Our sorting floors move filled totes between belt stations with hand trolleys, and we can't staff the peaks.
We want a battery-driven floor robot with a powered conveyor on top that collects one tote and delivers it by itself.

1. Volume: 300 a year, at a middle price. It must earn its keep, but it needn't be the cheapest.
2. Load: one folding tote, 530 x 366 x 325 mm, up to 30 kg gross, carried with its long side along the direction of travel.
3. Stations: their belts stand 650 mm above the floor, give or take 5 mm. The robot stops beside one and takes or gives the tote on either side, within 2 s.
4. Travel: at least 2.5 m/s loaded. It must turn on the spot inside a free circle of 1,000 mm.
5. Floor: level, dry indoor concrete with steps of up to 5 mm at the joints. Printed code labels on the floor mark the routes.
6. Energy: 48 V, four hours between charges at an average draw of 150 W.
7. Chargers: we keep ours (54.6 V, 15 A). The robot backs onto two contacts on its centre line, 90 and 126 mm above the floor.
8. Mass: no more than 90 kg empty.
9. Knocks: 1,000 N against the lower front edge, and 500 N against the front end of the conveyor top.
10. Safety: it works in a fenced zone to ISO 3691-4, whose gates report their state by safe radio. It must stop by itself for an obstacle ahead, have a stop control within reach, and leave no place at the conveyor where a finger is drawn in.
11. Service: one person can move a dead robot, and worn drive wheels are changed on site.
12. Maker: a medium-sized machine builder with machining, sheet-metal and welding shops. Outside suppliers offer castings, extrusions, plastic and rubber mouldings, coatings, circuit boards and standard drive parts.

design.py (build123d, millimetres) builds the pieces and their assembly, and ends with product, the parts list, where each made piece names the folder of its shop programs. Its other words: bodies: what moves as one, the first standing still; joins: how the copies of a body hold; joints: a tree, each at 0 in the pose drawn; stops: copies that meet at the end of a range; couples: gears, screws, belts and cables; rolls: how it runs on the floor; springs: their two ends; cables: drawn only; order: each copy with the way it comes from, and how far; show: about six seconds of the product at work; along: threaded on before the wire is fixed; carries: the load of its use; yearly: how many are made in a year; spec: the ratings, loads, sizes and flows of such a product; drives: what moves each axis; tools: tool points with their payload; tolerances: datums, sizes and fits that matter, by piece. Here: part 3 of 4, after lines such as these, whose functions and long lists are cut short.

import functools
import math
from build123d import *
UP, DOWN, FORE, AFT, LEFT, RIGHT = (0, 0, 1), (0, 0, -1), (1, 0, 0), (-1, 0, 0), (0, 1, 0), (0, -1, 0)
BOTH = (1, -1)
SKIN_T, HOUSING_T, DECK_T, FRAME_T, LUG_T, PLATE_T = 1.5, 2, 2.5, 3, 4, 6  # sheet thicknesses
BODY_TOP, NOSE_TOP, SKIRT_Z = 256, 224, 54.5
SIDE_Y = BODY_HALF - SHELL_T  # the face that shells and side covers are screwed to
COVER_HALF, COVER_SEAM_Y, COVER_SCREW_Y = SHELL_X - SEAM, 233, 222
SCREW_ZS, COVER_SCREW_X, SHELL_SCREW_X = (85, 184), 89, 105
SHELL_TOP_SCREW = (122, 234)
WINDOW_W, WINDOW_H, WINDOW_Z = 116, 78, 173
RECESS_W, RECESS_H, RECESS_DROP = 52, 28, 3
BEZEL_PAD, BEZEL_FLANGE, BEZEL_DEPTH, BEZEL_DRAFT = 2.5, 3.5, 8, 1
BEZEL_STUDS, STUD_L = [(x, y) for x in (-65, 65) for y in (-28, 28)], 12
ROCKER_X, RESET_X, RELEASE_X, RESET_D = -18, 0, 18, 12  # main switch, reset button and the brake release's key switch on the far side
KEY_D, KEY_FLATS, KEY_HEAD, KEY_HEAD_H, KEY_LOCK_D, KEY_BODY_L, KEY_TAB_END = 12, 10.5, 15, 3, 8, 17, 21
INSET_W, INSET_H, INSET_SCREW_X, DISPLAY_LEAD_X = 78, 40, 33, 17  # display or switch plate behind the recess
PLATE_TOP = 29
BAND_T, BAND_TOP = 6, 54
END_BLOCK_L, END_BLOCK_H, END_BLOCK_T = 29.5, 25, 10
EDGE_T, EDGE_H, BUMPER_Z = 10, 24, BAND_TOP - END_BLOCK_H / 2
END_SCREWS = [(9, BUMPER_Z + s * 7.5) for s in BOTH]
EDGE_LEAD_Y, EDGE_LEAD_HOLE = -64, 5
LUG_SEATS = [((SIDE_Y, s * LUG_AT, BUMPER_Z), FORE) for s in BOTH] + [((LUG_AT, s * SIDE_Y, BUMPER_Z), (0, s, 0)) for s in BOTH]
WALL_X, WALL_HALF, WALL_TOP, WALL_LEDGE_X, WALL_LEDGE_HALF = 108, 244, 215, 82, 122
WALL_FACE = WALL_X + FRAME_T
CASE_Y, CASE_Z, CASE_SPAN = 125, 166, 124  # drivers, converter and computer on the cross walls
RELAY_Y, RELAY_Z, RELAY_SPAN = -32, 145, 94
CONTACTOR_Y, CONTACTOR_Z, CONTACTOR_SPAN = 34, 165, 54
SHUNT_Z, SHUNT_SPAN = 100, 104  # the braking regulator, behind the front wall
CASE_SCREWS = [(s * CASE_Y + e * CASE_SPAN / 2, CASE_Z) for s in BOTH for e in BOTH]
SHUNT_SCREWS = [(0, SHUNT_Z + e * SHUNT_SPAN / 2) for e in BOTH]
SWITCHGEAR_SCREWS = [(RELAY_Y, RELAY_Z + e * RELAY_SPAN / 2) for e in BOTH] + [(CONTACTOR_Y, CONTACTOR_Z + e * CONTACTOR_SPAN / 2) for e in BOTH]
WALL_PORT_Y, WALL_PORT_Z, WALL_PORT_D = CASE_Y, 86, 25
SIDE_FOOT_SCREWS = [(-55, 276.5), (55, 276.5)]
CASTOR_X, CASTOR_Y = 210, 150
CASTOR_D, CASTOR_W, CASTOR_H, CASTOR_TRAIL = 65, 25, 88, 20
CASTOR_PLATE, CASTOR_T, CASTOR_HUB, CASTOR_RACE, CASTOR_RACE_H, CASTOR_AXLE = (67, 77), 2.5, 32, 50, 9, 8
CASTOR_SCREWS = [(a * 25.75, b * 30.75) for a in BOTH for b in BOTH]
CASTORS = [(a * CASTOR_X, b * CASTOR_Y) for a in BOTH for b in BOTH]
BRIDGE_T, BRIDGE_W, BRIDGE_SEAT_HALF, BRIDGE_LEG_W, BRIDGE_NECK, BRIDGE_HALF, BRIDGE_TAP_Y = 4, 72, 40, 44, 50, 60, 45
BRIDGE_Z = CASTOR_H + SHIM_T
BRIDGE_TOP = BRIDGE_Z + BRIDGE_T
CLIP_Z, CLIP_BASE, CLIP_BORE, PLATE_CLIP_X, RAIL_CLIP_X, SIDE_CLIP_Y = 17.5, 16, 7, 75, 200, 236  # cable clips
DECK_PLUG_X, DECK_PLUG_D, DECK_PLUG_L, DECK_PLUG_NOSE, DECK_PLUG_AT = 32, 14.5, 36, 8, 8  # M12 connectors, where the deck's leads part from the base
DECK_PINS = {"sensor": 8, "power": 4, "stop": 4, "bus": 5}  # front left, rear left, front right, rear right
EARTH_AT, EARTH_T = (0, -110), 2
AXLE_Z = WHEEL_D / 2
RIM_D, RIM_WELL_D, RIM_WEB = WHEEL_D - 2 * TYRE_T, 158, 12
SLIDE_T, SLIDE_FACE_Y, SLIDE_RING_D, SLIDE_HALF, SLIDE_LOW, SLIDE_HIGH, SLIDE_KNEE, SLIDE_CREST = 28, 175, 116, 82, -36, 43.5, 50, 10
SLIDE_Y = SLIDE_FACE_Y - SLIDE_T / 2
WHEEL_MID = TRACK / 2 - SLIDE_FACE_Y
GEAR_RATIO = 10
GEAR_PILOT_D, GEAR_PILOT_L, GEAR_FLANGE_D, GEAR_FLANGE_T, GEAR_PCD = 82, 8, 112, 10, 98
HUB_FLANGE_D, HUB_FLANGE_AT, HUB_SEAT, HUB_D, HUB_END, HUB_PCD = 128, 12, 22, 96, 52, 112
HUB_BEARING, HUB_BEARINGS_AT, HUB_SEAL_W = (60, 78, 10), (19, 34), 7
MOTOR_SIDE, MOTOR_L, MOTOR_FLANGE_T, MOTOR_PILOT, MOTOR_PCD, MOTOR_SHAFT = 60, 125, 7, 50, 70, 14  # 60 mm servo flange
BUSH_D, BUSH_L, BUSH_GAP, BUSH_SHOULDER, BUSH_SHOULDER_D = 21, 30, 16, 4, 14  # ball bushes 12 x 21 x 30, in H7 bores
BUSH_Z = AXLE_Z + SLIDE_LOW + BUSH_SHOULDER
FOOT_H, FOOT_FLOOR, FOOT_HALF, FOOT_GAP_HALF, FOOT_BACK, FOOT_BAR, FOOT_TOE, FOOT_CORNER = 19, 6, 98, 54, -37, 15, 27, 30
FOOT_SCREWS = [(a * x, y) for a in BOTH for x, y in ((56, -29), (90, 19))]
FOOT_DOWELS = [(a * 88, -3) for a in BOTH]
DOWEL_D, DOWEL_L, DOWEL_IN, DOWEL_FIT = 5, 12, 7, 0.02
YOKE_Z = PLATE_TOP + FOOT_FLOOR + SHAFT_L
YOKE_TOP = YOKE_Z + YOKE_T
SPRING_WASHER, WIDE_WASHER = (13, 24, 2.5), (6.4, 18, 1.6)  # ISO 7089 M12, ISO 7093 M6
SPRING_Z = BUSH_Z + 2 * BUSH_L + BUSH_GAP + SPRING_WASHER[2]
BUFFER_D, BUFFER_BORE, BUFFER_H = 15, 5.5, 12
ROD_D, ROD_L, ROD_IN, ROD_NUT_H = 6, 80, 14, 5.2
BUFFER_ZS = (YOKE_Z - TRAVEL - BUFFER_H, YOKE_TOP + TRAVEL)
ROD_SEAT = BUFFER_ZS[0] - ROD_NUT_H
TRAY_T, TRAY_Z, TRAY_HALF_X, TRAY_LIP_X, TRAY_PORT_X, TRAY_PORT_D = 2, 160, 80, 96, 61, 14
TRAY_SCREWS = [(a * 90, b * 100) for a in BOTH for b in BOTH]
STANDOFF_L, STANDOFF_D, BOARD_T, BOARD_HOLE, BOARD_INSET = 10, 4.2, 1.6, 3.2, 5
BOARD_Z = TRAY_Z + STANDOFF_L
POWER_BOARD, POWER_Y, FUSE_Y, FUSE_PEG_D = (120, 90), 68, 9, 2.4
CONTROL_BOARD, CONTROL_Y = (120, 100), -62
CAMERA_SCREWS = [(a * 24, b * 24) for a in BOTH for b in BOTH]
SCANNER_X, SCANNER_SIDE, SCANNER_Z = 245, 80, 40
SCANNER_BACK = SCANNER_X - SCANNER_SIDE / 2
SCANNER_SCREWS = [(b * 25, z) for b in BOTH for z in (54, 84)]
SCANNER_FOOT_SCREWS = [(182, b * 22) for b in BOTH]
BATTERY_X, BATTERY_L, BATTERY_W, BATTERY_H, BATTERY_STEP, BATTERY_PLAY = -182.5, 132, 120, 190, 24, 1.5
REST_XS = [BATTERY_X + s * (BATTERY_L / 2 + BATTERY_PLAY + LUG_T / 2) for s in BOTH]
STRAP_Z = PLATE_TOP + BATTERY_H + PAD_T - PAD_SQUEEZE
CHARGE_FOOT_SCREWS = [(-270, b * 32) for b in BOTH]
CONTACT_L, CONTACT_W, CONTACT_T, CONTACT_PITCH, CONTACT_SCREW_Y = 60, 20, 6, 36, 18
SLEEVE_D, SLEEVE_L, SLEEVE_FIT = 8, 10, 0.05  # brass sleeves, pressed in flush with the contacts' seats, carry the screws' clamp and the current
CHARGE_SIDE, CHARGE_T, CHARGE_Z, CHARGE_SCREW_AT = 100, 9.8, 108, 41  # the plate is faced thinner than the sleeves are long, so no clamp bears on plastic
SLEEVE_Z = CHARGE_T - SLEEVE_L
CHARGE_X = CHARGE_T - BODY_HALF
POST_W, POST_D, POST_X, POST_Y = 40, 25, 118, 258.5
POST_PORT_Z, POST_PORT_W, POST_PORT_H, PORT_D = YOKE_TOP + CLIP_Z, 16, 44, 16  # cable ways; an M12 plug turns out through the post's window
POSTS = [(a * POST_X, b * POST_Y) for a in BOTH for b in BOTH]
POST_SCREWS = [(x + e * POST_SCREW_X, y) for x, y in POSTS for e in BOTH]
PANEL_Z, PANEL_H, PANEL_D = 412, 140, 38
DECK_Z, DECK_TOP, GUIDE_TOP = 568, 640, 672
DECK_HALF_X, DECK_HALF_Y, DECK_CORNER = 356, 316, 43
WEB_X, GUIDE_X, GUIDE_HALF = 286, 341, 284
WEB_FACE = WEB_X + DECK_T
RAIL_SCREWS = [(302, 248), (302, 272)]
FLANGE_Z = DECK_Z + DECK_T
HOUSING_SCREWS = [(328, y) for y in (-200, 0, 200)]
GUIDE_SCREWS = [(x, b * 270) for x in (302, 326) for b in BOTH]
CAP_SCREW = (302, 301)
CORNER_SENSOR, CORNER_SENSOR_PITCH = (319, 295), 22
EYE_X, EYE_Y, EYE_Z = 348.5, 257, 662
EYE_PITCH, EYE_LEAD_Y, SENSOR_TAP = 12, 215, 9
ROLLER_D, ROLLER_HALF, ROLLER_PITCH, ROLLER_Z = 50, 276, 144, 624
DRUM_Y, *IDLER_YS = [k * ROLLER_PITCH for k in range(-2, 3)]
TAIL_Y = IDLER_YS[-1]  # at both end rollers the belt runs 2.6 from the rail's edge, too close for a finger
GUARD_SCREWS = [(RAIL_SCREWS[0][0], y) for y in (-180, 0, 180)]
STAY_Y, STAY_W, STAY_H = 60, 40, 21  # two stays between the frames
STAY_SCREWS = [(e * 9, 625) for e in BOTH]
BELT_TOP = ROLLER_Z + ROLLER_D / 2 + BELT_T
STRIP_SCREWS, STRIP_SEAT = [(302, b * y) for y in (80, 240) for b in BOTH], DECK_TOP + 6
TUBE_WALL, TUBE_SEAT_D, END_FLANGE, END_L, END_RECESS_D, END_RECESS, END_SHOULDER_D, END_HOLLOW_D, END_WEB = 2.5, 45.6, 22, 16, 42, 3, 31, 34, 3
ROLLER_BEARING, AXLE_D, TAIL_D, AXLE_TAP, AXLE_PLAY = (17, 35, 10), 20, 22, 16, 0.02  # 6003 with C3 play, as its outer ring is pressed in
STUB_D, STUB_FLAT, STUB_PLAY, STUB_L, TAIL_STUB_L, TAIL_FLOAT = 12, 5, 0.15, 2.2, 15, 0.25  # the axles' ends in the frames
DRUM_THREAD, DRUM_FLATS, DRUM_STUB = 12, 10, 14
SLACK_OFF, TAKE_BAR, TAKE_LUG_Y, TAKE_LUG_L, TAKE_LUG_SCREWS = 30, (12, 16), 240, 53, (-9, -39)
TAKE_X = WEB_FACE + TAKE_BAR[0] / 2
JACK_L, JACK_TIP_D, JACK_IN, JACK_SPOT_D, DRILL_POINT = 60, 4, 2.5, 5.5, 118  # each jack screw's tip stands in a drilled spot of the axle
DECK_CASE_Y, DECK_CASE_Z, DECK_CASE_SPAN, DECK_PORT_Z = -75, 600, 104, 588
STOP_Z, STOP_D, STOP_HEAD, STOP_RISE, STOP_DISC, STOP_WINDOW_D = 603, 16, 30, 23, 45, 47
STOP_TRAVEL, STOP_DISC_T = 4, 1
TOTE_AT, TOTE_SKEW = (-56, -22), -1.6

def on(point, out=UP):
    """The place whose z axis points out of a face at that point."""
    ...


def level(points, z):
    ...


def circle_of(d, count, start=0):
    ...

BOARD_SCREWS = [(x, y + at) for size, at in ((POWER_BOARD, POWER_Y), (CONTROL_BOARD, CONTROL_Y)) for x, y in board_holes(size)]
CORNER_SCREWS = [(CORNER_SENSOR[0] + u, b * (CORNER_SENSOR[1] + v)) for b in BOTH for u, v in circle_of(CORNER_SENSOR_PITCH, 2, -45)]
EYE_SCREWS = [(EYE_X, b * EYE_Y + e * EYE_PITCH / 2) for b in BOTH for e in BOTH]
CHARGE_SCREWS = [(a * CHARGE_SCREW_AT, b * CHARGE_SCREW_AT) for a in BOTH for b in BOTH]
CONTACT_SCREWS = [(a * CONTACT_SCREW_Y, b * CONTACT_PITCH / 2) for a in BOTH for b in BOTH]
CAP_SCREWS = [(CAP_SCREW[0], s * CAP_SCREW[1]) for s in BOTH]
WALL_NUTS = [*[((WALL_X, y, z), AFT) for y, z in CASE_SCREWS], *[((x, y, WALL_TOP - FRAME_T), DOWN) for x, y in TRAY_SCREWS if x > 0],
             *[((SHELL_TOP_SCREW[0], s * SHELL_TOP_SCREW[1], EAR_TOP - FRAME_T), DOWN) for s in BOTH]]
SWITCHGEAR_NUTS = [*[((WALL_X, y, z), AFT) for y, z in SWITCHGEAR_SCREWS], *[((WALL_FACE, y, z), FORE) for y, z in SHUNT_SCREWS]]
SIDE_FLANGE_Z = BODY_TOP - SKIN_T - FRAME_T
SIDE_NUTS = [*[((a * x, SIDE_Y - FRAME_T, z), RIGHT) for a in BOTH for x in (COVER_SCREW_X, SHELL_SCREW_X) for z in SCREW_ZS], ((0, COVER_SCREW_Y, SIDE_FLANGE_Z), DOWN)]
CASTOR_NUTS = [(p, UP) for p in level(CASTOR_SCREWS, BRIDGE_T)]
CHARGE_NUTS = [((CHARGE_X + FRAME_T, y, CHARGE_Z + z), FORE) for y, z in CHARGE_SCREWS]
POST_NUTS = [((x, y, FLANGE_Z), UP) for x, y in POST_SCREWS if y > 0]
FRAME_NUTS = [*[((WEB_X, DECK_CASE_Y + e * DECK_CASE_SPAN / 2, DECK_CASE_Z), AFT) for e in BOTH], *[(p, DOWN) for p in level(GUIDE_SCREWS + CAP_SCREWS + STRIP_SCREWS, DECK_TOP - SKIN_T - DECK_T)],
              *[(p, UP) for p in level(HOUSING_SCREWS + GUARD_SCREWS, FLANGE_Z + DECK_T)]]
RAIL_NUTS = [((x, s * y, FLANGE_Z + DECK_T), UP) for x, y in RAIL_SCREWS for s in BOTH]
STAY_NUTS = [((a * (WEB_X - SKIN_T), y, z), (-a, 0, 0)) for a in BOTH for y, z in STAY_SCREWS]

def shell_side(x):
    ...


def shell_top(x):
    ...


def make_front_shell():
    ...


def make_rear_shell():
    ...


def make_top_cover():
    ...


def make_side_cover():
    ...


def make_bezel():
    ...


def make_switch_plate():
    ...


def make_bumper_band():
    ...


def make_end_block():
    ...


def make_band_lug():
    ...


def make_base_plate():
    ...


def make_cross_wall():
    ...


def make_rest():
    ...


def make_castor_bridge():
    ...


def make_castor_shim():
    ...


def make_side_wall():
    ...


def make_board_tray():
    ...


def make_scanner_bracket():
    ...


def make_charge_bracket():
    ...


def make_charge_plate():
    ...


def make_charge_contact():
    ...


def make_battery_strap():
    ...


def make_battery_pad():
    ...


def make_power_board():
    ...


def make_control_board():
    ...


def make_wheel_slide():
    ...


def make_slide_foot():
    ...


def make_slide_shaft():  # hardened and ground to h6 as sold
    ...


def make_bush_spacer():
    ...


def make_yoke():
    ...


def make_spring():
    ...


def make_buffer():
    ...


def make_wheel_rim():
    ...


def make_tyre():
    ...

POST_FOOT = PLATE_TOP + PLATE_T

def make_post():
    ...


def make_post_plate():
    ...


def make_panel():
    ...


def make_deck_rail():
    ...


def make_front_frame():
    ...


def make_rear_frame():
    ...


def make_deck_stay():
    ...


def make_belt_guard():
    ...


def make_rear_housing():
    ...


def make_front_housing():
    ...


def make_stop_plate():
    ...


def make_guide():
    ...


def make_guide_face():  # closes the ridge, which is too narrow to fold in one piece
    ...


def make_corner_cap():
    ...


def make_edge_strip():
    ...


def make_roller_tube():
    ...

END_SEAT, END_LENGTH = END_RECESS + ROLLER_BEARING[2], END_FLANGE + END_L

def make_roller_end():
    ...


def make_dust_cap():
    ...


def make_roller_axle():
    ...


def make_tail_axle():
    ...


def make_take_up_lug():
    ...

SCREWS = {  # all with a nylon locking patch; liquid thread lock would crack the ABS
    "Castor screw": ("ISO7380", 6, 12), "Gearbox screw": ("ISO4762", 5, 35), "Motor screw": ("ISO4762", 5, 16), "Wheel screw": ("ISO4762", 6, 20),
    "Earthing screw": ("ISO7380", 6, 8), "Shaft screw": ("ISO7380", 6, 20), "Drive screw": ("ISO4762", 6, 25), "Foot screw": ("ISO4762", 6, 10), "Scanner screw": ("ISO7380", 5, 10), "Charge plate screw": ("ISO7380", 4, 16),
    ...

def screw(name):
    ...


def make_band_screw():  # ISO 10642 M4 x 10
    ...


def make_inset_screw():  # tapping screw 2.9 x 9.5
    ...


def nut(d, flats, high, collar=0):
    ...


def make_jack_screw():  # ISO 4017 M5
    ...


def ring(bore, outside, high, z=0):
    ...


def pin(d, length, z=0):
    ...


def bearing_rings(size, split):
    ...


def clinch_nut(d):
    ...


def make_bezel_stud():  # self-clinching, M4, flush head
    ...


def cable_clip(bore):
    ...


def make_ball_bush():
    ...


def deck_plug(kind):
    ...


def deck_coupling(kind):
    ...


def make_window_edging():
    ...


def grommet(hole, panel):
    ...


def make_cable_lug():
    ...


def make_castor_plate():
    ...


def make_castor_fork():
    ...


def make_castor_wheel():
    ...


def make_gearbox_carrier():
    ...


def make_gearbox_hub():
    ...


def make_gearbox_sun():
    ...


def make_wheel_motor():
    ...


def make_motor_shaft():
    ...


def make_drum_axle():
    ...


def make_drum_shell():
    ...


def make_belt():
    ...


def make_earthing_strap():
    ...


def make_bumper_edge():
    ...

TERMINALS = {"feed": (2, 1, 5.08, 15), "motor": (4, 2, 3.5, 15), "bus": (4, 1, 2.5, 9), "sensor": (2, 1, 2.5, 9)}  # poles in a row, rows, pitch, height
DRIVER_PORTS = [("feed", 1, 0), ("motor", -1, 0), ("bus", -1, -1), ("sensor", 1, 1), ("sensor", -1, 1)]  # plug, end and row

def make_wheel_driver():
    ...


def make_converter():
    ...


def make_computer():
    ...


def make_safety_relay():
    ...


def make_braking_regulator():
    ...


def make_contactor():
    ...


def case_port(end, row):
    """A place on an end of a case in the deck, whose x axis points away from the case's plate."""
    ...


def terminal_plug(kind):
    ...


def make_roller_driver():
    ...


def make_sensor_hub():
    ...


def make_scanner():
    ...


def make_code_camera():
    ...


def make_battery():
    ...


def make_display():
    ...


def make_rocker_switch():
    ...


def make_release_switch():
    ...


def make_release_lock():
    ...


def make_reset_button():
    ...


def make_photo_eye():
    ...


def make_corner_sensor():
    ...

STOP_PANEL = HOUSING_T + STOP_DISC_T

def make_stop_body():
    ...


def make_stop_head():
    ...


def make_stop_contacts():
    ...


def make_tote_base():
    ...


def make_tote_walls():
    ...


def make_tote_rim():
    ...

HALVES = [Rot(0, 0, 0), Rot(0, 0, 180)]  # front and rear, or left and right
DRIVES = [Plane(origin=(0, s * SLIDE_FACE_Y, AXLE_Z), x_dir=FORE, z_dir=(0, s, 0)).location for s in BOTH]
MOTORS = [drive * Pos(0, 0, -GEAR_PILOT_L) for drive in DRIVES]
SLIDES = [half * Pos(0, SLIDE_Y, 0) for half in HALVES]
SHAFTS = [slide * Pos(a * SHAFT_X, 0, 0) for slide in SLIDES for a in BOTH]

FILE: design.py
CASTOR_TOPS = [Pos(x, y, CASTOR_H) for x, y in CASTORS]
BRIDGES = [Pos(x, y, BRIDGE_Z) for x, y in CASTORS]
BEZELS = [half * Plane(origin=(0, SIDE_Y - FRAME_T, WINDOW_Z), x_dir=AFT, z_dir=LEFT).location for half in HALVES]
INSETS = [bezel * Pos(0, -RECESS_DROP, -BEZEL_DEPTH) for bezel in BEZELS]
RELEASE = INSETS[0] * Pos(RELEASE_X, 0, 0)
END_BLOCKS = [half * Plane(origin=(0, SIDE_Y + BAND_T, BUMPER_Z), x_dir=way, z_dir=LEFT).location for half in HALVES for way in (FORE, AFT)]
CHARGE = Plane(origin=(CHARGE_X, 0, CHARGE_Z), x_dir=RIGHT, z_dir=AFT).location
POST_FEET = [Pos(x, y, 0) * HALVES[x < 0] for x, y in POSTS]
DECK_PLUGS = dict(zip(DECK_PINS, [on((a * DECK_PLUG_X, s * (SLIDE_Y + DECK_PLUG_AT), POST_PORT_Z), (0, s, 0)) for s in BOTH for a in BOTH]))
DRUM = Pos(0, DRUM_Y, ROLLER_Z) * Rot(0, 90, 0)
IDLERS = [Pos(0, y, ROLLER_Z) * Rot(0, 90, 0) for y in IDLER_YS]
ROLLER_ENDS = [on((s * ROLLER_HALF, y, ROLLER_Z), (s, 0, 0)) for y in IDLER_YS for s in BOTH]
SENSOR_HUB, DECK_DRIVER = [Plane(origin=(a * WEB_FACE, DECK_CASE_Y, DECK_CASE_Z), x_dir=(0, a, 0), z_dir=(a, 0, 0)).location for a in BOTH]
DRIVER_PLUGS = {kind: [DECK_DRIVER * case_port(-end, row) for name, end, row in DRIVER_PORTS if name == kind] for kind in TERMINALS}
STAYS = [Pos(0, s * STAY_Y, 0) for s in BOTH]
STOPS = [half * Plane(origin=(DECK_HALF_X - HOUSING_T + STOP_DISC_T, 0, STOP_Z), x_dir=LEFT, z_dir=FORE).location for half in HALVES]
TOTE = Pos(*TOTE_AT, BELT_TOP) * Rot(0, 0, TOTE_SKEW)
SHUNT = Plane(origin=(WALL_X, 0, SHUNT_Z), x_dir=UP, z_dir=AFT).location
SIDE_CLIPS = [(HALVES[0], RELEASE_X), (HALVES[0], ROCKER_X), (HALVES[0], RESET_X), (HALVES[1], DISPLAY_LEAD_X)]
HEAD_R = 3  # the shell screws' heads bed on the shells' draft


def on_wall(y, z, upright=False):
    """A place on the front cross wall."""
    return Plane(origin=(WALL_FACE, y, z), x_dir=UP if upright else LEFT, z_dir=FORE).location


def on_frame(a, point, out):
    """A place on the front (a = 1) or the rear deck frame."""
    return on((a * point[0], *point[1:]), (a * out[0], *out[1:]))


if __name__ == "__main__":
    hub_inner, hub_outer = bearing_rings(HUB_BEARING, 66)
    roller_inner, roller_outer = bearing_rings(ROLLER_BEARING, 22.8)
    made = functools.cache(lambda make: make())
    assembly = Compound(children=[
        Pos() * make_base_plate(),  # Base plate-1
        *[half * made(make_cross_wall) for half in HALVES],  # Cross wall
        *[half * on(*seat) * clinch_nut(4) for half in HALVES for seat in WALL_NUTS],  # Wall nut
        *[on(*seat) * clinch_nut(4) for seat in SWITCHGEAR_NUTS],  # Wall nut
        *[Pos(x, 0, PLATE_TOP) * made(make_rest) for x in REST_XS],  # Rest
        *[bridge * made(make_castor_bridge) for bridge in BRIDGES],  # Castor bridge
        *[bridge * on(*seat) * clinch_nut(6) for bridge in BRIDGES for seat in CASTOR_NUTS],  # Castor nut
        *[half * Plane(origin=p, x_dir=Vector(UP).cross(Vector(out)), z_dir=out).location * made(make_band_lug) for half in HALVES for p, out in LUG_SEATS],  # Band lug
        *[top * made(make_castor_shim) for top in CASTOR_TOPS],  # Castor shim
        *[top * made(make_castor_plate) for top in CASTOR_TOPS],  # Castor plate
        *[top * made(make_castor_fork) for top in CASTOR_TOPS],  # Castor fork
        *[top * made(make_castor_wheel) for top in CASTOR_TOPS],  # Castor wheel
        *[top * on(p, DOWN) * screw("Castor screw") for top in CASTOR_TOPS for p in level(CASTOR_SCREWS, -CASTOR_T)],  # Castor screw
        Pos(*EARTH_AT, PLATE_TOP - PLATE_T) * make_earthing_strap(),  # Earthing strap-1
        on((*EARTH_AT, PLATE_TOP - PLATE_T - EARTH_T), DOWN) * screw("Earthing screw"),  # Earthing screw-1

        *[slide * Pos(0, 0, AXLE_Z) * Rot(90, 0, 0) * made(make_wheel_slide) for slide in SLIDES],  # Wheel slide
        *[shaft * Pos(0, 0, BUSH_Z + k * (BUSH_L + BUSH_GAP)) * made(make_ball_bush) for shaft in SHAFTS for k in (0, 1)],  # Ball bush
        *[shaft * Pos(0, 0, BUSH_Z + BUSH_L) * made(make_bush_spacer) for shaft in SHAFTS],  # Bush spacer
        *[slide * Pos(0, 0, PLATE_TOP) * made(make_slide_foot) for slide in SLIDES],  # Slide foot
        *[slide * Pos(x, y, PLATE_TOP + DOWEL_IN - DOWEL_L) * pin(DOWEL_D, DOWEL_L) for slide in SLIDES for x, y in FOOT_DOWELS],  # Dowel
        *[slide * Pos(p) * screw("Drive screw") for slide in SLIDES for p in level(FOOT_SCREWS, PLATE_TOP + FOOT_H)],  # Drive screw
        *[shaft * Pos(0, 0, PLATE_TOP + FOOT_FLOOR) * made(make_slide_shaft) for shaft in SHAFTS],  # Slide shaft
        *[slide * Pos(0, 0, YOKE_Z) * made(make_yoke) for slide in SLIDES],  # Yoke
        *[shaft * on((0, 0, z), out) * screw("Shaft screw") for shaft in SHAFTS for z, out in ((PLATE_TOP, DOWN), (YOKE_TOP, UP))],  # Shaft screw
        *[drive * made(make_gearbox_carrier) for drive in DRIVES],  # Gearbox carrier
        *[drive * made(make_gearbox_hub) for drive in DRIVES],  # Gearbox hub
        *[drive * made(make_gearbox_sun) for drive in DRIVES],  # Gearbox sun
        *[drive * Pos(0, 0, z) * hub_inner for drive in DRIVES for z in HUB_BEARINGS_AT],  # Hub bearing inner ring
        *[drive * Pos(0, 0, z) * hub_outer for drive in DRIVES for z in HUB_BEARINGS_AT],  # Hub bearing outer ring
        *[drive * Pos(0, 0, HUB_FLANGE_AT) * ring(*HUB_BEARING[:2], HUB_SEAL_W - 0.5) for drive in DRIVES],  # Hub seal
        *[drive * on(p, DOWN) * screw("Gearbox screw") for drive in DRIVES for p in level(circle_of(GEAR_PCD, 6), -SLIDE_T)],  # Gearbox screw
        *[motor * made(make_wheel_motor) for motor in MOTORS],  # Wheel motor
        *[motor * made(make_motor_shaft) for motor in MOTORS],  # Motor shaft
        *[motor * on(p, DOWN) * screw("Motor screw") for motor in MOTORS for p in level(circle_of(MOTOR_PCD, 4, 45), -MOTOR_FLANGE_T)],  # Motor screw
        *[drive * Pos(0, 0, WHEEL_MID) * made(make_wheel_rim) for drive in DRIVES],  # Wheel rim
        *[drive * Pos(0, 0, WHEEL_MID) * made(make_tyre) for drive in DRIVES],  # Tyre
        *[drive * Pos(p) * screw("Wheel screw") for drive in DRIVES for p in level(circle_of(HUB_PCD, 8), HUB_SEAT + RIM_WEB)],  # Wheel screw
        *[shaft * Pos(0, 0, SPRING_Z - SPRING_WASHER[2]) * ring(*SPRING_WASHER) for shaft in SHAFTS],  # Spring washer
        *[shaft * Pos(0, 0, SPRING_Z) * made(make_spring) for shaft in SHAFTS],  # Wheel spring
        *[slide * Pos(0, 0, ROD_SEAT - ROD_IN + ROD_L) * pin(ROD_D, ROD_L, -ROD_L) for slide in SLIDES],  # Stop rod
        *[slide * Pos(0, 0, ROD_SEAT) * nut(ROD_D, 10, ROD_NUT_H) for slide in SLIDES],  # Rod nut
        *[slide * Pos(0, 0, z) * made(make_buffer) for slide in SLIDES for z in BUFFER_ZS],  # Buffer
        *[slide * Pos(0, 0, BUFFER_ZS[1] + BUFFER_H) * ring(*WIDE_WASHER) for slide in SLIDES],  # Buffer washer
        *[slide * Pos(0, 0, BUFFER_ZS[1] + BUFFER_H + WIDE_WASHER[2]) * nut(ROD_D, 10, ROD_NUT_H, 1.8) for slide in SLIDES],  # Lifting nut
        *[Pos(a * DECK_PLUG_X, s * SLIDE_Y, YOKE_TOP) * Rot(0, 0, 90) * cable_clip(DECK_PLUG_D) for s in BOTH for a in BOTH],  # Socket clip
        DECK_PLUGS["sensor"] * deck_coupling("sensor"),  # Deck sensor socket-1
        DECK_PLUGS["sensor"] * deck_plug("sensor"),  # Deck sensor plug-1
        DECK_PLUGS["power"] * deck_coupling("power"),  # Deck power socket-1
        DECK_PLUGS["power"] * deck_plug("power"),  # Deck power plug-1
        DECK_PLUGS["stop"] * deck_coupling("stop"),  # Deck stop socket-1
        DECK_PLUGS["stop"] * deck_plug("stop"),  # Deck stop plug-1
        DECK_PLUGS["bus"] * deck_coupling("bus"),  # Deck bus socket-1
        DECK_PLUGS["bus"] * deck_plug("bus"),  # Deck bus plug-1

        *[on_wall(s * CASE_Y, CASE_Z) * made(make_wheel_driver) for s in BOTH],  # Wheel driver
        on_wall(RELAY_Y, RELAY_Z, True) * make_safety_relay(),  # Safety relay-1
        on_wall(CONTACTOR_Y, CONTACTOR_Z, True) * make_contactor(),  # Contactor-1
        SHUNT * make_braking_regulator(),  # Braking regulator-1
        HALVES[1] * on_wall(-CASE_Y, CASE_Z) * make_converter(),  # Converter-1
        HALVES[1] * on_wall(CASE_Y, CASE_Z) * make_computer(),  # Computer-1
        *[on_wall(y, z) * Pos(0, 0, 3) * screw("Case screw") for y, z in CASE_SCREWS + SWITCHGEAR_SCREWS],  # Case screw
        *[HALVES[1] * on_wall(y, z) * Pos(0, 0, 3) * screw("Case screw") for y, z in CASE_SCREWS],  # Case screw
        *[on((WALL_X - 3, y, z), AFT) * screw("Case screw") for y, z in SHUNT_SCREWS],  # Case screw
        *[half * on_wall(s * WALL_PORT_Y, WALL_PORT_Z) * grommet(WALL_PORT_D, FRAME_T) for half in HALVES for s in BOTH],  # Wall grommet
        Pos() * make_scanner_bracket(),  # Scanner bracket-1
        Pos(SCANNER_X, 0, SCANNER_Z) * make_scanner(),  # Laser scanner-1
        *[on((SCANNER_BACK - FRAME_T, y, z), AFT) * screw("Scanner screw") for y, z in SCANNER_SCREWS],  # Scanner screw
        Pos() * make_charge_bracket(),  # Charge bracket-1
        *[on(*seat) * clinch_nut(4) for seat in CHARGE_NUTS],  # Charge plate nut
        CHARGE * make_charge_plate(),  # Charge plate-1
        *[CHARGE * Pos(p) * ring(5.3, SLEEVE_D, SLEEVE_L) for p in level(CONTACT_SCREWS, SLEEVE_Z)],  # Contact sleeve
        *[CHARGE * Pos(p) * screw("Charge plate screw") for p in level(CHARGE_SCREWS, CHARGE_T)],  # Charge plate screw
        *[CHARGE * Pos(0, b * CONTACT_PITCH / 2, CHARGE_T) * made(make_charge_contact) for b in BOTH],  # Charge contact
        *[CHARGE * Pos(x, y, SLEEVE_Z) * Rot(0, 0, math.copysign(90, x)) * Rot(0, 180, 0) * made(make_cable_lug) for x, y in CONTACT_SCREWS[::3]],  # Cable lug
        *[CHARGE * on((x, y, SLEEVE_Z), DOWN) * ring(5.3, 10, 1) for x, y in CONTACT_SCREWS[1:3]],  # Contact washer
        *[CHARGE * on(p, DOWN) * screw("Contact screw") for p in level(CONTACT_SCREWS, SLEEVE_Z - 1)],  # Contact screw
        *[Pos(p) * screw("Foot screw") for p in level(SCANNER_FOOT_SCREWS + CHARGE_FOOT_SCREWS, PLATE_TOP + FRAME_T)],  # Foot screw
        Pos() * make_board_tray(),  # Board tray-1
        *[Pos(p) * ring(3, STANDOFF_D, STANDOFF_L) for p in level(BOARD_SCREWS, TRAY_Z)],  # Standoff
        Pos(0, 0, TRAY_Z) * make_code_camera(),  # Code camera-1
        *[Pos(p) * screw("Camera screw") for p in level(CAMERA_SCREWS, TRAY_Z + TRAY_T)],  # Camera screw

        Pos(0, POWER_Y, BOARD_Z) * make_power_board(),  # Power board-1
        Pos(0, CONTROL_Y, BOARD_Z) * make_control_board(),  # Control board-1
        *[Pos(p) * screw("Board screw") for p in level(BOARD_SCREWS, BOARD_Z + BOARD_T)],  # Board screw
        *[Pos(p) * screw("Tray screw") for p in level(TRAY_SCREWS, WALL_TOP + TRAY_T)],  # Tray screw
        Pos(BATTERY_X, 0, PLATE_TOP) * make_battery(),  # Battery-1
        Pos(-CASTOR_X, 0, 0) * make_battery_strap(),  # Battery strap-1
        Pos(-CASTOR_X, 0, STRAP_Z) * make_battery_pad(),  # Battery pad-1
        *[Pos(-CASTOR_X, s * (CASTOR_Y - BRIDGE_TAP_Y), BRIDGE_TOP + SKIN_T) * screw("Strap screw") for s in BOTH],  # Strap screw

        *[half * made(make_side_wall) for half in HALVES],  # Side wall
        *[half * on(*seat) * clinch_nut(4) for half in HALVES for seat in SIDE_NUTS],  # Side wall nut
        *[half * Plane(origin=(x, SIDE_CLIP_Y, SIDE_FLANGE_Z), x_dir=LEFT, z_dir=DOWN).location * cable_clip(CLIP_BORE) for half, x in SIDE_CLIPS],  # Cable clip
        *[Pos(a * PLATE_CLIP_X, s * EDGE_LEAD_Y, PLATE_TOP) * cable_clip(CLIP_BORE) for s in BOTH for a in BOTH],  # Cable clip
        *[half * Pos(p) * screw("Foot screw") for half in HALVES for p in level(SIDE_FOOT_SCREWS, PLATE_TOP + FRAME_T)],  # Foot screw
        *[bezel * made(make_bezel) for bezel in BEZELS],  # Bezel
        *[bezel * on(p, DOWN) * made(make_bezel_stud) for bezel in BEZELS for p in level(BEZEL_STUDS, FRAME_T)],  # Bezel stud
        *[bezel * on(p, DOWN) * nut(4, 7, 3.2, 1.8) for bezel in BEZELS for p in level(BEZEL_STUDS, -BEZEL_FLANGE)],  # Bezel nut
        INSETS[0] * make_switch_plate(),  # Switch plate-1
        INSETS[0] * Pos(ROCKER_X, 0, 0) * Rot(0, 0, 90) * make_rocker_switch(),  # Main switch-1
        RELEASE * make_release_switch(),  # Release switch-1
        RELEASE * make_release_lock(),  # Release switch lock-1
        RELEASE * Pos(0, 0, -SKIN_T - 3) * Rot(0, 0, 90) * nut(KEY_D, 14, 3),  # Release switch nut-1
        INSETS[0] * Pos(RESET_X, 0, 0) * make_reset_button(),  # Reset button-1
        INSETS[0] * Pos(RESET_X, 0, -SKIN_T - 3) * Rot(0, 0, 90) * nut(RESET_D, 14, 3),  # Reset button nut-1
        INSETS[1] * make_display(),  # Display-1
        *[inset * on((a * INSET_SCREW_X, 0, -SKIN_T), DOWN) * made(make_inset_screw) for inset in INSETS for a in BOTH],  # Inset screw
        *[half * made(make_bumper_band) for half in HALVES],  # Bumper band
        *[half * on(Vector(p) + Vector(out) * (BAND_T - 0.12), out) * made(make_band_screw) for half in HALVES for p, out in LUG_SEATS],  # Band screw
        *[half * made(make_bumper_edge) for half in HALVES],  # Bumper edge
        *[place * made(make_end_block) for place in END_BLOCKS],  # End block
        *[place * Pos(x, z - BUMPER_Z, END_BLOCK_T) * screw("End block screw") for place in END_BLOCKS for x, z in END_SCREWS],  # End block screw
        HALVES[0] * make_front_shell(),  # Front shell-1
        HALVES[1] * make_rear_shell(),  # Rear shell-1
        *[half * on((SHELL_SCREW_X, s * shell_side(SHELL_SCREW_X - HEAD_R), z), (0, s, 0)) * screw("Shell screw") for half in HALVES for s in BOTH for z in SCREW_ZS],  # Shell screw
        *[half * Pos(SHELL_TOP_SCREW[0], s * SHELL_TOP_SCREW[1], shell_top(SHELL_TOP_SCREW[0] - HEAD_R)) * screw("Shell screw") for half in HALVES for s in BOTH],  # Shell screw
        *[half * made(make_side_cover) for half in HALVES],  # Side cover
        *[half * on((a * COVER_SCREW_X, SIDE_Y + SKIN_T, z), LEFT) * screw("Cover screw") for half in HALVES for a in BOTH for z in SCREW_ZS],  # Cover screw
        Pos() * make_top_cover(),  # Top cover-1
        *[Pos(0, s * COVER_SCREW_Y, BODY_TOP) * screw("Cover screw") for s in BOTH],  # Cover screw

        *[foot * Pos(0, 0, POST_FOOT) * made(make_post) for foot in POST_FEET],  # Post
        *[foot * Pos(0, 0, z) * made(make_post_plate) for foot in POST_FEET for z in (PLATE_TOP, DECK_Z - PLATE_T)],  # Post plate
        *[half * Pos(POST_X, 0, PANEL_Z) * made(make_panel) for half in HALVES],  # Panel
        *[foot * Plane(origin=(-POST_W / 2, 0, POST_PORT_Z), x_dir=UP, z_dir=AFT).location * made(make_window_edging) for foot in POST_FEET],  # Window edging
        *[Pos(a * TRAY_PORT_X, 0, TRAY_Z + TRAY_T) * grommet(TRAY_PORT_D, TRAY_T) for a in BOTH],  # Grommet
        *[Pos(p) * screw("Post foot screw") for p in level(POST_SCREWS, POST_FOOT)],  # Post foot screw
        *[on(p, DOWN) * screw("Post head screw") for p in level(POST_SCREWS, DECK_Z - PLATE_T)],  # Post head screw

        *[half * made(make_deck_rail) for half in HALVES],  # Deck rail
        *[half * on(*seat) * clinch_nut(6) for half in HALVES for seat in POST_NUTS],  # Post nut
        *[half * Pos(a * RAIL_CLIP_X, POST_Y, FLANGE_Z) * cable_clip(CLIP_BORE) for half in HALVES for a in BOTH],  # Cable clip
        *[on((a * x, b * y, DECK_Z), DOWN) * screw("Rail screw") for a in BOTH for b in BOTH for x, y in RAIL_SCREWS],  # Rail screw
        Pos() * make_front_frame(),  # Front frame-1
        Pos() * make_rear_frame(),  # Rear frame-1
        *[on_frame(a, *seat) * clinch_nut(4) for a in BOTH for seat in FRAME_NUTS],  # Frame nut
        *[on_frame(a, *seat) * clinch_nut(5) for a in BOTH for seat in RAIL_NUTS],  # Rail nut
        *[on((a * WEB_FACE, b * POST_Y, DECK_PORT_Z), (a, 0, 0)) * grommet(PORT_D, DECK_T) for a in BOTH for b in BOTH],  # Deck grommet
        *[half * Pos(a * POST_X, POST_Y, FLANGE_Z) * grommet(PORT_D, DECK_T) for half in HALVES for a in BOTH],  # Deck grommet
        DRUM * make_drum_axle(),  # Drum motor axle-1
        DRUM * make_drum_shell(),  # Drum motor shell-1
        *[Plane(origin=(s * WEB_FACE, DRUM_Y, ROLLER_Z), x_dir=LEFT, z_dir=(s, 0, 0)).location * nut(DRUM_THREAD, 18, 10.8) for s in BOTH],  # Drum nut
        *[idler * made(make_roller_tube) for idler in IDLERS],  # Roller tube
        *[idler * Rot(0, 0, 180) * made(make_roller_axle) for idler in IDLERS[:-1]],  # Roller axle
        IDLERS[-1] * make_tail_axle(),  # Tail axle-1
        *[end * made(make_roller_end) for end in ROLLER_ENDS],  # Roller end
        *[end * Pos(0, 0, -END_SEAT) * roller_inner for end in ROLLER_ENDS],  # Roller bearing inner ring
        *[end * Pos(0, 0, -END_SEAT) * roller_outer for end in ROLLER_ENDS],  # Roller bearing outer ring
        *[end * Pos(0, 0, -END_RECESS) * made(make_dust_cap) for end in ROLLER_ENDS],  # Dust cap
        *[on((s * WEB_FACE, y, ROLLER_Z), (s, 0, 0)) * ring(*WIDE_WASHER) for s in BOTH for y in IDLER_YS[:-1]],  # Axle washer
        *[on((s * (WEB_FACE + WIDE_WASHER[2]), y, ROLLER_Z), (s, 0, 0)) * screw("Axle screw") for s in BOTH for y in IDLER_YS[:-1]],  # Axle screw
        *[stay * made(make_deck_stay) for stay in STAYS],  # Deck stay
        *[stay * on(*seat) * clinch_nut(4) for stay in STAYS for seat in STAY_NUTS],  # Stay nut
        *[stay * on((a * WEB_FACE, y, z), (a, 0, 0)) * screw("Stay screw") for a in BOTH for stay in STAYS for y, z in STAY_SCREWS],  # Stay screw
        *[Pos(s * TAKE_X, TAKE_LUG_Y, ROLLER_Z) * made(make_take_up_lug) for s in BOTH],  # Take-up lug
        *[on((s * WEB_X, TAKE_LUG_Y, ROLLER_Z + z), (-s, 0, 0)) * screw("Lug screw") for s in BOTH for z in TAKE_LUG_SCREWS],  # Lug screw
        *[on((s * TAKE_X, TAIL_Y - STUB_D / 2 + JACK_IN - JACK_L, ROLLER_Z), RIGHT) * made(make_jack_screw) for s in BOTH],  # Jack screw
        *[on((s * TAKE_X, TAKE_LUG_Y - TAKE_BAR[1] / 2, ROLLER_Z), RIGHT) * nut(5, 8, 4.7) for s in BOTH],  # Jack nut
        Pos(0, (DRUM_Y + TAIL_Y) / 2, ROLLER_Z) * make_belt(),  # Belt-1
        Pos() * make_belt_guard(),  # Belt guard-1
        *[half * on(p, DOWN) * screw("Guard screw") for half in HALVES for p in level(GUARD_SCREWS, FLANGE_Z - SKIN_T)],  # Guard screw
        SENSOR_HUB * make_sensor_hub(),  # Sensor hub-1
        DECK_DRIVER * make_roller_driver(),  # Roller driver-1
        DRIVER_PLUGS["feed"][0] * terminal_plug("feed"),  # Roller feed plug-1
        DRIVER_PLUGS["motor"][0] * terminal_plug("motor"),  # Roller motor plug-1
        DRIVER_PLUGS["bus"][0] * terminal_plug("bus"),  # Roller bus plug-1
        *[place * terminal_plug("sensor") for place in DRIVER_PLUGS["sensor"]],  # Roller sensor plug
        *[on((s * (WEB_FACE + 3), DECK_CASE_Y + e * DECK_CASE_SPAN / 2, DECK_CASE_Z), (s, 0, 0)) * screw("Case screw") for s in BOTH for e in BOTH],  # Case screw
        *[Pos(EYE_X, s * EYE_Y, DECK_TOP - SKIN_T) * made(make_photo_eye) for s in BOTH],  # Photo-eye receiver
        *[HALVES[1] * Pos(EYE_X, s * EYE_Y, DECK_TOP - SKIN_T) * made(make_photo_eye) for s in BOTH],  # Photo-eye emitter
        *[Pos(CORNER_SENSOR[0], s * CORNER_SENSOR[1], FLANGE_Z + DECK_T) * Rot(0, 0, -45 * s) * made(make_corner_sensor) for s in BOTH],  # Corner sensor
        *[half * on(p, DOWN) * screw("Sensor screw") for half in HALVES for p in level(EYE_SCREWS, DECK_TOP - SKIN_T - DECK_T)],  # Sensor screw
        *[on(p, DOWN) * screw("Sensor screw") for p in level(CORNER_SCREWS, FLANGE_Z)],  # Sensor screw
        HALVES[0] * make_front_housing(),  # Front housing-1
        HALVES[1] * make_rear_housing(),  # Rear housing-1
        *[half * on(p, DOWN) * screw("Housing screw") for half in HALVES for p in level(HOUSING_SCREWS, FLANGE_Z - HOUSING_T)],  # Housing screw
        *[stop * Pos(0, 0, -STOP_DISC_T) * made(make_stop_plate) for stop in STOPS],  # Stop plate
        *[stop * ring(STOP_D + 0.2, STOP_DISC, STOP_DISC_T, -STOP_DISC_T) for stop in STOPS],  # Stop disc
        *[stop * made(make_stop_body) for stop in STOPS],  # Stop button body
        *[stop * made(make_stop_head) for stop in STOPS],  # Stop button head
        *[stop * ring(STOP_D, 20, 4, -STOP_PANEL - 4) for stop in STOPS],  # Stop button nut
        *[stop * made(make_stop_contacts) for stop in STOPS],  # Stop button contacts
        *[half * made(make_guide) for half in HALVES],  # Guide
        *[half * made(make_guide_face) for half in HALVES],  # Guide face
        *[half * Pos(CAP_SCREW[0], s * CAP_SCREW[1], DECK_TOP - SKIN_T / 2) * Rot(90 - 90 * s, 0, 0) * made(make_corner_cap) for half in HALVES for s in BOTH],  # Corner cap
        *[half * Pos(p) * screw("Guide screw") for half in HALVES for p in level(GUIDE_SCREWS + CAP_SCREWS, DECK_TOP)],  # Guide screw
        *[half * made(make_edge_strip) for half in HALVES],  # Edge strip
        *[half * Pos(p) * screw("Edge strip screw") for half in HALVES for p in level(STRIP_SCREWS, STRIP_SEAT)],  # Edge strip screw

        TOTE * make_tote_base(),  # Tote base-1
        TOTE * make_tote_walls(),  # Tote walls-1
        TOTE * make_tote_rim(),  # Tote rim-1
    ])


# ================================================================ product
BEIGE, PURPLE, CHARCOAL, BLACK = "#cfc8a8 paint", "#4a3585 paint", "#33373c paint", "black plastic"
DC01, S235, AL6061, AL5052 = "steel DC01", "mild steel S235", "aluminium 6061-T6", "aluminium 5052-H32"
MADE = {
    "Base plate": (S235, CHARCOAL), "Cross wall": (S235, CHARCOAL), "Castor bridge": (S235, CHARCOAL), "Band lug": (S235, CHARCOAL), "Rest": (S235, CHARCOAL),
    "Side wall": (S235, CHARCOAL), "Scanner bracket": (S235, CHARCOAL), "Charge bracket": (S235, CHARCOAL),
    "Board tray": (AL5052, "aluminium"), "Battery strap": (DC01, "zinc steel"), "Battery pad": ("foam", "black rubber"),
    "Charge plate": ("acetal (POM)", BLACK), "Charge contact": ("copper", "nickel"), "Power board": ("FR4", "green plastic"), "Control board": ("FR4", "green plastic"),
    "Wheel slide": (AL6061, "aluminium"), "Slide foot": (AL6061, "aluminium"), "Slide shaft": ("hardened shaft steel", "ground steel"),
    "Wheel spring": ("spring steel", "blackened steel"), "Yoke": (AL6061, "aluminium"), "Buffer": ("rubber NR", "black rubber"),
    "Wheel rim": (AL6061, "aluminium"), "Tyre": ("TPU", "#d9661f plastic"),
    "Front shell": ("ABS", "#cfc8a8 plastic"), "Rear shell": ("ABS", "#cfc8a8 plastic"), "Top cover": (DC01, PURPLE), "Side cover": (DC01, PURPLE),
    "Bezel": ("ABS", "#8a8a86 plastic"), "Switch plate": (DC01, "black paint"), "Bumper band": ("aluminium 6063-T6", "aluminium"), "End block": ("acetal (POM)", BLACK),
    "Post": (S235, CHARCOAL), "Post plate": (S235, CHARCOAL), "Panel": (DC01, CHARCOAL),
    "Deck rail": (DC01, BEIGE), "Front frame": (DC01, CHARCOAL), "Rear frame": (DC01, CHARCOAL), "Front housing": (DC01, BEIGE), "Rear housing": (DC01, BEIGE),
    "Guide": (DC01, CHARCOAL), "Guide face": (DC01, CHARCOAL), "Corner cap": (DC01, CHARCOAL), "Roller tube": (AL6061, "aluminium"), "Roller end": (AL6061, "aluminium"),
    "Dust cap": ("acetal (POM)", BLACK), "Roller axle": (AL6061, "aluminium"), "Tail axle": ("free-cutting steel 11SMnPb30", "zinc steel"), "Take-up lug": (AL6061, "aluminium"),
    "Bush spacer": (AL6061, "aluminium"), "Castor shim": ("galvanised steel DX51D", "zinc steel"), "Deck stay": (AL5052, CHARCOAL), "Stop plate": (DC01, BEIGE),
    "Belt guard": (AL5052, CHARCOAL), "Edge strip": ("acetal (POM)", BLACK),
}
STANDARD = {
    **{name: f"{standard} M{d}x{length}" for name, (standard, d, length) in SCREWS.items()},
    "Band screw": "ISO10642 M4x10", "Jack screw": f"ISO4017 M5x{JACK_L}", "Inset screw": "TAPPING 2.9x9.5", "Dowel": f"ISO2338 {DOWEL_D}x{DOWEL_L}", "Stop rod": f"ROD M{ROD_D}x{ROD_L}", "Rod nut": f"ISO4032 M{ROD_D}",
    "Lifting nut": f"ISO10511 M{ROD_D}", "Spring washer": "ISO7089 M12", "Contact washer": "ISO7089 M5", "Standoff": f"STANDOFF M3x{STANDOFF_L}", "Drum nut": "ISO4032 M12", "Jack nut": "ISO4032 M5",
    "Wall nut": "CLINCH M4", "Side wall nut": "CLINCH M4", "Charge plate nut": "CLINCH M4", "Frame nut": "CLINCH M4", "Stay nut": "CLINCH M4", "Rail nut": "CLINCH M5", "Castor nut": "CLINCH M6", "Post nut": "CLINCH M6",
    "Bezel stud": f"STUD M4x{STUD_L}", "Bezel nut": "ISO10511 M4",
    "Roller bearing inner ring": "BEARING 6003", "Roller bearing outer ring": "BEARING 6003",
}
CASTOR = "swivel castor for vehicles to 12 km/h, damped head, top plate 77 x 67 for M6, 65 x 25 polyurethane on ball bearings, 75 kg"
GEARBOX = f"planetary hub gearbox {GEAR_RATIO}:1, 40 N m, 12 arcmin, with two ball bearings 6812 and lip seal, for a 60 mm servo"
SERVO = "brushless servo motor 60 mm, 48 V 400 W, 1.27 N m at 3000 rpm, peak 3.8 N m, with safety encoder and 24 V spring brake 0.8 N m for holding and emergency stops of 250 J"
DRUM_MOTOR = "geared drum motor 50 x 552 with a K6 guide groove, 48 V 120 W, 3 N m at 380 rpm, peak 7.5 N m, with Hall encoder"
STOP_BUTTON = "emergency stop button 16 mm, short body, 30 mm head, twist release, 2 NC"
RESET = "short stainless push button for a 12 mm hole, with its nut, momentary, 24 V 2 A"
ROCKER = "snap-in rocker switch, 1-pole, 10 A, for a 19.2 x 13 cut-out"
KEY_SWITCH = "miniature key switch for a 12 mm hole with flats, with its nut, 2 positions, 2 NO, 24 V 1 A, key comes out only when off"
WASHER = "large washer ISO7093 M6, 18 x 1.6"
M12 = {"sensor": "A-coded, 30 V 2 A", "power": "T-coded, 63 V 12 A", "stop": "A-coded, 250 V 4 A", "bus": "B-coded, 60 V 4 A"}
ROLLER_DRIVER = ("drum motor driver 48 V, 5 A, 10 A peak, CAN, with two sensor supplies and keyed terminal plugs: feed 2 poles 320 V 12 A to 2.5 mm2, "
                 "motor and Hall 8 poles 320 V 13 A to 1.5 mm2, bus and sensors 4 A to 0.5 mm2")
FOLDING_BOX = "folding tote 50 litres, 530 x 366 x 325"
PITCH = {3: 0.5, 4: 0.7, 5: 0.8, 6: 1, 8: 1.25, 12: 1.75, 16: 1}


def threads(points, way, d, depth, male=False, pitch=None):
    return [{"male": male, "d": d, "pitch": pitch or PITCH[d], "from": list(p), "to": list(Vector(p) + Vector(way) * depth)} for p in points]


def unit(name, material, finish, grams, **more):
    return {"bought": name, "material": material, "finish": finish, "grams": grams, **more}


EYE_THREADS = threads([(0, e * EYE_PITCH / 2, 0) for e in BOTH], UP, 3, SENSOR_TAP)
UNITS = {
    "Castor plate": unit(CASTOR, "zinc steel", "zinc steel", 153),
    "Castor fork": unit(CASTOR, "zinc steel", "zinc steel", 170),
    "Castor wheel": unit(CASTOR, "rubber", "grey plastic", 75),
    "Gearbox carrier": unit(GEARBOX, "steel", "blackened steel", 900, threads=threads(level(circle_of(GEAR_PCD, 6), 0), UP, 5, GEAR_FLANGE_T) + threads(level(circle_of(MOTOR_PCD, 4, 45), -GEAR_PILOT_L), UP, 5, 12)),
    "Gearbox hub": unit(GEARBOX, "steel", "blackened steel", 950, threads=threads(level(circle_of(HUB_PCD, 8), HUB_SEAT), DOWN, 6, HUB_SEAT - HUB_FLANGE_AT)),
    "Gearbox sun": unit(GEARBOX, "steel", "steel", 85),
    "Hub bearing inner ring": unit(GEARBOX, "steel", "steel", 40),
    "Hub bearing outer ring": unit(GEARBOX, "steel", "steel", 65),
    "Hub seal": unit(GEARBOX, "rubber NBR", "black rubber", 18),
    "Wheel motor": unit(SERVO, "aluminium", "black paint", 1300),
    "Motor shaft": unit(SERVO, "steel", "steel", 350),
    "Ball bush": unit("linear ball bush 12 x 21 x 30, standard, 410 N", "bearing steel", "ground steel", 32),
    "Buffer washer": unit(WASHER, "steel", "zinc steel", 2.8),
    "Axle washer": unit(WASHER, "steel", "zinc steel", 2.8),
    "Wheel driver": unit("servo driver 48 V, 15 A, 30 A peak, CAN, with two-channel safe stop 1, safe torque off, safely limited torque and encoder output", "aluminium", "black paint", 300),
    "Safety relay": unit("configurable safety relay 24 V, two channels, safe speed, direction, ramp and standstill of two encoders, safe Ethernet, "
                         "inputs for stop button, key switch, scanner, 8k2 edges and feedback, sixteen outputs 2 A", "pa66", "yellow plastic", 240),
    "Contactor": unit("DC contactor 48 V 100 A with mirror contact, coil 24 V 4 W with suppressor", "pa66", BLACK, 190),
    "Braking regulator": unit("shunt regulator for a 48 V bus, clamps at 56 V, with its 4 ohm resistor, 780 W for 2 s, 25 W lasting", "aluminium", "aluminium", 180),
    "Converter": unit("DC-DC converter 48 V to 24 V, 100 W", "aluminium", "aluminium", 280),
    "Computer": unit("embedded computer with CAN, two Ethernet ports, Wi-Fi radio and antenna, 24 V 10 W", "abs", "dark grey plastic", 260),
    "Laser scanner": unit("safety laser scanner 24 V 6 W, 5 m, four switched fields, Ethernet, used over 190 degrees", "aluminium", BLACK, 600, threads=threads([(-SCANNER_SIDE / 2, y, z - SCANNER_Z) for y, z in SCANNER_SCREWS], FORE, 5, 8)),
    "Code camera": unit("floor code camera with ring light and gyro, 24 V 4 W", "aluminium", BLACK, 180, threads=threads(level(CAMERA_SCREWS, 0), DOWN, 4, 8)),
    "Battery": unit("lithium-ion battery 48 V 15 Ah, 40 A, 80 A for 10 s, with protection board (BMS), thermistor, fuse and switched charge port", "abs", "#2b4a7a plastic", 6000),
    "Display": unit("status display module 2 inch, 5 V 0.3 W", "glass", BLACK, 25),
    "Main switch": unit(ROCKER, "pa66", BLACK, 4),
    "Release switch": unit(KEY_SWITCH, "zinc", "chrome", 9, threads=threads([(0, 0, 0)], DOWN, KEY_D, 9, True, 0.75)),
    "Release switch lock": unit(KEY_SWITCH, "brass", "nickel", 4),
    "Release switch nut": unit(KEY_SWITCH, "brass", "nickel", 1, threads=threads([(0, 0, 0)], UP, KEY_D, 3, pitch=0.75)),
    "Reset button": unit(RESET, "stainless steel 304", "stainless steel", 5, threads=threads([(0, 0, 0)], DOWN, RESET_D, 9, True, 0.75)),
    "Reset button nut": unit(RESET, "brass", "nickel", 1, threads=threads([(0, 0, 0)], UP, RESET_D, 3, pitch=0.75)),
    "Cable lug": unit("ring terminal M5, 4 mm2", "copper", "tin", 2),
    "Wall grommet": unit("rubber grommet for a 25 mm hole, 25 x 21, 3 mm panel", "rubber", "black rubber", 2, flexible=True),
    "Grommet": unit("rubber grommet for a 14 mm hole, 14 x 10, 2 mm panel", "rubber", "black rubber", 1, flexible=True),
    "Deck grommet": unit("rubber grommet for a 16 mm hole, 16 x 12, 2.5 mm panel", "rubber", "black rubber", 1, flexible=True),
    "Window edging": unit("rubber grommet strip for a 2 mm panel, 106 long", "rubber", "black rubber", 1, flexible=True),
    **{f"Deck {kind} plug": unit(f"moulded cable plug M12, {DECK_PINS[kind]} pins, {rating}", "TPU", BLACK, 12, threads=threads([(0, 0, 0)], DOWN, 12, DECK_PLUG_NOSE, True, 1)) for kind, rating in M12.items()},
    **{f"Deck {kind} socket": unit(f"moulded cable socket M12, {DECK_PINS[kind]} pins, {rating}", "TPU", BLACK, 12, threads=threads([(0, 0, 0)], DOWN, 12, DECK_PLUG_NOSE + 2, pitch=1)) for kind, rating in M12.items()},
    "Socket clip": unit("self-adhesive stand-off clip, 17.5 high, for M12 connectors", "pa66", BLACK, 1),
    "Bumper edge": unit("self-adhesive safety edge 24 x 10, 8k2, 980 long", "rubber EPDM", "black rubber", 190),
    "Earthing strap": unit("antistatic floor strap of conductive rubber, 16 x 2 x 80", "rubber", "black rubber", 3),
    "Contact sleeve": unit("brass spacer 8 x 5.3 x 10", "brass", "nickel", 2.4),
    "Cable clip": unit("self-adhesive stand-off cable clip, 17.5 high, for cables to 7", "pa66", BLACK, 1),
    "Drum motor axle": unit(DRUM_MOTOR, "steel", "steel", 1600, threads=[t for s in BOTH for t in threads([(0, 0, s * WEB_X)], (0, 0, s), DRUM_THREAD, DRUM_STUB, True)]),
    "Drum motor shell": unit(DRUM_MOTOR, "steel", "zinc steel", 1200),
    "Belt": unit("endless elastic conveyor belt 540 x 1281 x 2, black polyurethane of 0.5 N/mm at 1 % when run in, with a K6 guide bead", "rubber", "#17191f rubber", 1500),
    "Roller driver": unit(ROLLER_DRIVER, "aluminium", "aluminium", 130),
    **{f"Roller {kind} plug": unit(ROLLER_DRIVER, "pa66", "green plastic", grams) for kind, grams in zip(TERMINALS, (4, 5, 2, 1))},
    "Sensor hub": unit("sensor distribution box, 4 ports M8, 24 V, trunk on an 8-pin M8 of 30 V 1.5 A", "pa66", BLACK, 70),
    "Photo-eye receiver": unit("through-beam photoelectric sensor, receiver, 24 V", "pa66", BLACK, 10, threads=EYE_THREADS),
    "Photo-eye emitter": unit("through-beam photoelectric sensor, red light emitter, 24 V", "pa66", "#701818 plastic", 10, threads=EYE_THREADS),
    "Corner sensor": unit("time-of-flight distance sensor, 24 V", "pa66", BLACK, 15, threads=threads([(e * CORNER_SENSOR_PITCH / 2, 0, 0) for e in BOTH], UP, 3, SENSOR_TAP)),
    "Stop disc": unit("yellow disc 45 for a 16 mm emergency stop button", "abs", "#f0b414 plastic", 2),
    "Stop button body": unit(STOP_BUTTON, "pa6", "#f0b414 plastic", 5, threads=threads([(0, 0, -9.5)], UP, STOP_D, 9, True)),
    "Stop button head": unit(STOP_BUTTON, "pa6", "#c0202c plastic", 6),
    "Stop button nut": unit(STOP_BUTTON, "pa6", "grey plastic", 1.5, threads=threads([(0, 0, -STOP_PANEL)], DOWN, STOP_D, 4)),
    "Stop button contacts": unit(STOP_BUTTON, "pa6", "grey plastic", 5),
    "Tote base": unit(FOLDING_BOX, "PP", "#1678c8 plastic", 500, prop=True),
    "Tote walls": unit(FOLDING_BOX, "PP", "#dfe5ee plastic", 750, prop=True),
    "Tote rim": unit(FOLDING_BOX, "PP", "#2f82e0 plastic", 400, prop=True),
}
PIECES = {
    **{name: {"folder": name.lower().replace(" ", "_").replace("-", "_"), "material": material, "finish": finish} for name, (material, finish) in MADE.items()},
    **{name: {"bought": size} for name, size in STANDARD.items()},
    **UNITS,
}
PIECES["Wheel slide"]["threads"] = threads([(0, ROD_SEAT - AXLE_Z, 0)], RIGHT, ROD_D, ROD_IN + 2)
PIECES["Take-up lug"]["threads"] = threads([(0, -TAKE_BAR[1] / 2, 0)], LEFT, 5, TAKE_BAR[1])
PIECES["End block screw"]["finish"] = "brass"
for bright in ("Cover screw", "Shell screw", "Guide screw", "Charge plate screw"):
    PIECES[bright]["finish"] = "zinc steel"


def copies(name, first, last=None):
    return [f"{name}-{k}" for k in range(first, (last or first) + 1)]


def share(name, count, k):
    """The k-th set of so many copies."""
    return copies(name, count * (k - 1) + 1, count * k)


def put(names, way=None, travel=None, **more):
    return {"put": names if isinstance(names, list) else [names], **({"from": list(way), "travel": travel} if way else {}), **more}


def group(name, steps, way, travel):
    return [{"group": name, "steps": steps}, put("@" + name, way, travel)]


def hinge(name, carrier, body, at, axis, **more):
    return {"name": name, "type": "hinge", "on": carrier, "moves": body, "at": list(at), "axis": list(axis), **more}


SIDES = list(zip((1, 2), BOTH, ("left", "right")))
bodies = {"frame": ["Base plate-1"]}
joints, joins, couples, stops, springs, drives = [], [], [], [], [], []

# chassis and portals: MAG fillet welds, coated afterwards
joins += [["Base plate-1", c, "weld"] for c in copies("Cross wall", 1, 2) + copies("Castor bridge", 1, 4) + copies("Band lug", 1, 8) + copies("Rest", 1, 2)]
joins += [[f"Post-{k}", c, "weld"] for k in range(1, 5) for c in share("Post plate", 2, k) + [f"Panel-{(k + 1) // 2}"]]
joins += [[f"Guide-{k}", f"Guide face-{k}", "weld"] for k in (1, 2)] + [["Front housing-1", "Stop plate-1", "weld"], ["Rear housing-1", "Stop plate-2", "weld"]]
CLINCHED = {  # pressed in until the sheet flows into their undercut
    "Board tray-1": copies("Standoff", 1, 12), "Charge bracket-1": copies("Charge plate nut", 1, 4),
    "Cross wall-1": share("Wall nut", 8, 1) + copies("Wall nut", 17, 22), "Cross wall-2": share("Wall nut", 8, 2),
    **{f"Castor bridge-{k}": share("Castor nut", 4, k) for k in range(1, 5)},
    **{f"Side wall-{k}": share("Side wall nut", 9, k) + share("Bezel stud", 4, k) for k in (1, 2)},
    **{f"Deck rail-{k}": share("Post nut", 4, k) for k in (1, 2)},
    **{f"Deck stay-{k}": share("Stay nut", 4, k) for k in (1, 2)},
    **{frame: share("Frame nut", len(FRAME_NUTS), k) + share("Rail nut", 4, k) for k, frame in enumerate(("Front frame-1", "Rear frame-1"), 1)},
}
joins += [[sheet, c, "press"] for sheet, fasteners in CLINCHED.items() for c in fasteners]
CLIP_SEATS = ["Side wall-1"] * 3 + ["Side wall-2"] + ["Base plate-1"] * 4 + ["Deck rail-1"] * 2 + ["Deck rail-2"] * 2
joins += [[seat, f"Cable clip-{k}", "glue"] for k, seat in enumerate(CLIP_SEATS, 1)]  # the clip's own adhesive pad
joins += [[f"Cross wall-{k}", c, "snap"] for k in (1, 2) for c in share("Wall grommet", 2, k)]
joins += [[f"Post-{k}", f"Window edging-{k}", "snap"] for k in range(1, 5)] + [["Board tray-1", c, "snap"] for c in copies("Grommet", 1, 2)]
joins += [[f"Yoke-{k}", c, "glue"] for k in (1, 2) for c in share("Socket clip", 2, k)] + [[f"Socket clip-{k}", f"Deck {kind} socket-1", "clamp"] for k, kind in enumerate(DECK_PINS, 1)]
joins += [["Charge plate-1", c, "press"] for c in copies("Contact sleeve", 1, 4)]
joins += [[frame, c, "snap"] for k, frame in enumerate(("Front frame-1", "Rear frame-1", "Deck rail-1", "Deck rail-2"), 1) for c in share("Deck grommet", 2, k)]
joins += [[f"Bumper band-{k}", f"Bumper edge-{k}", "glue"] for k in (1, 2)]  # the edge's own adhesive tape
joins += [["Battery strap-1", "Battery pad-1", "glue"], ["Switch plate-1", "Main switch-1", "snap"]]
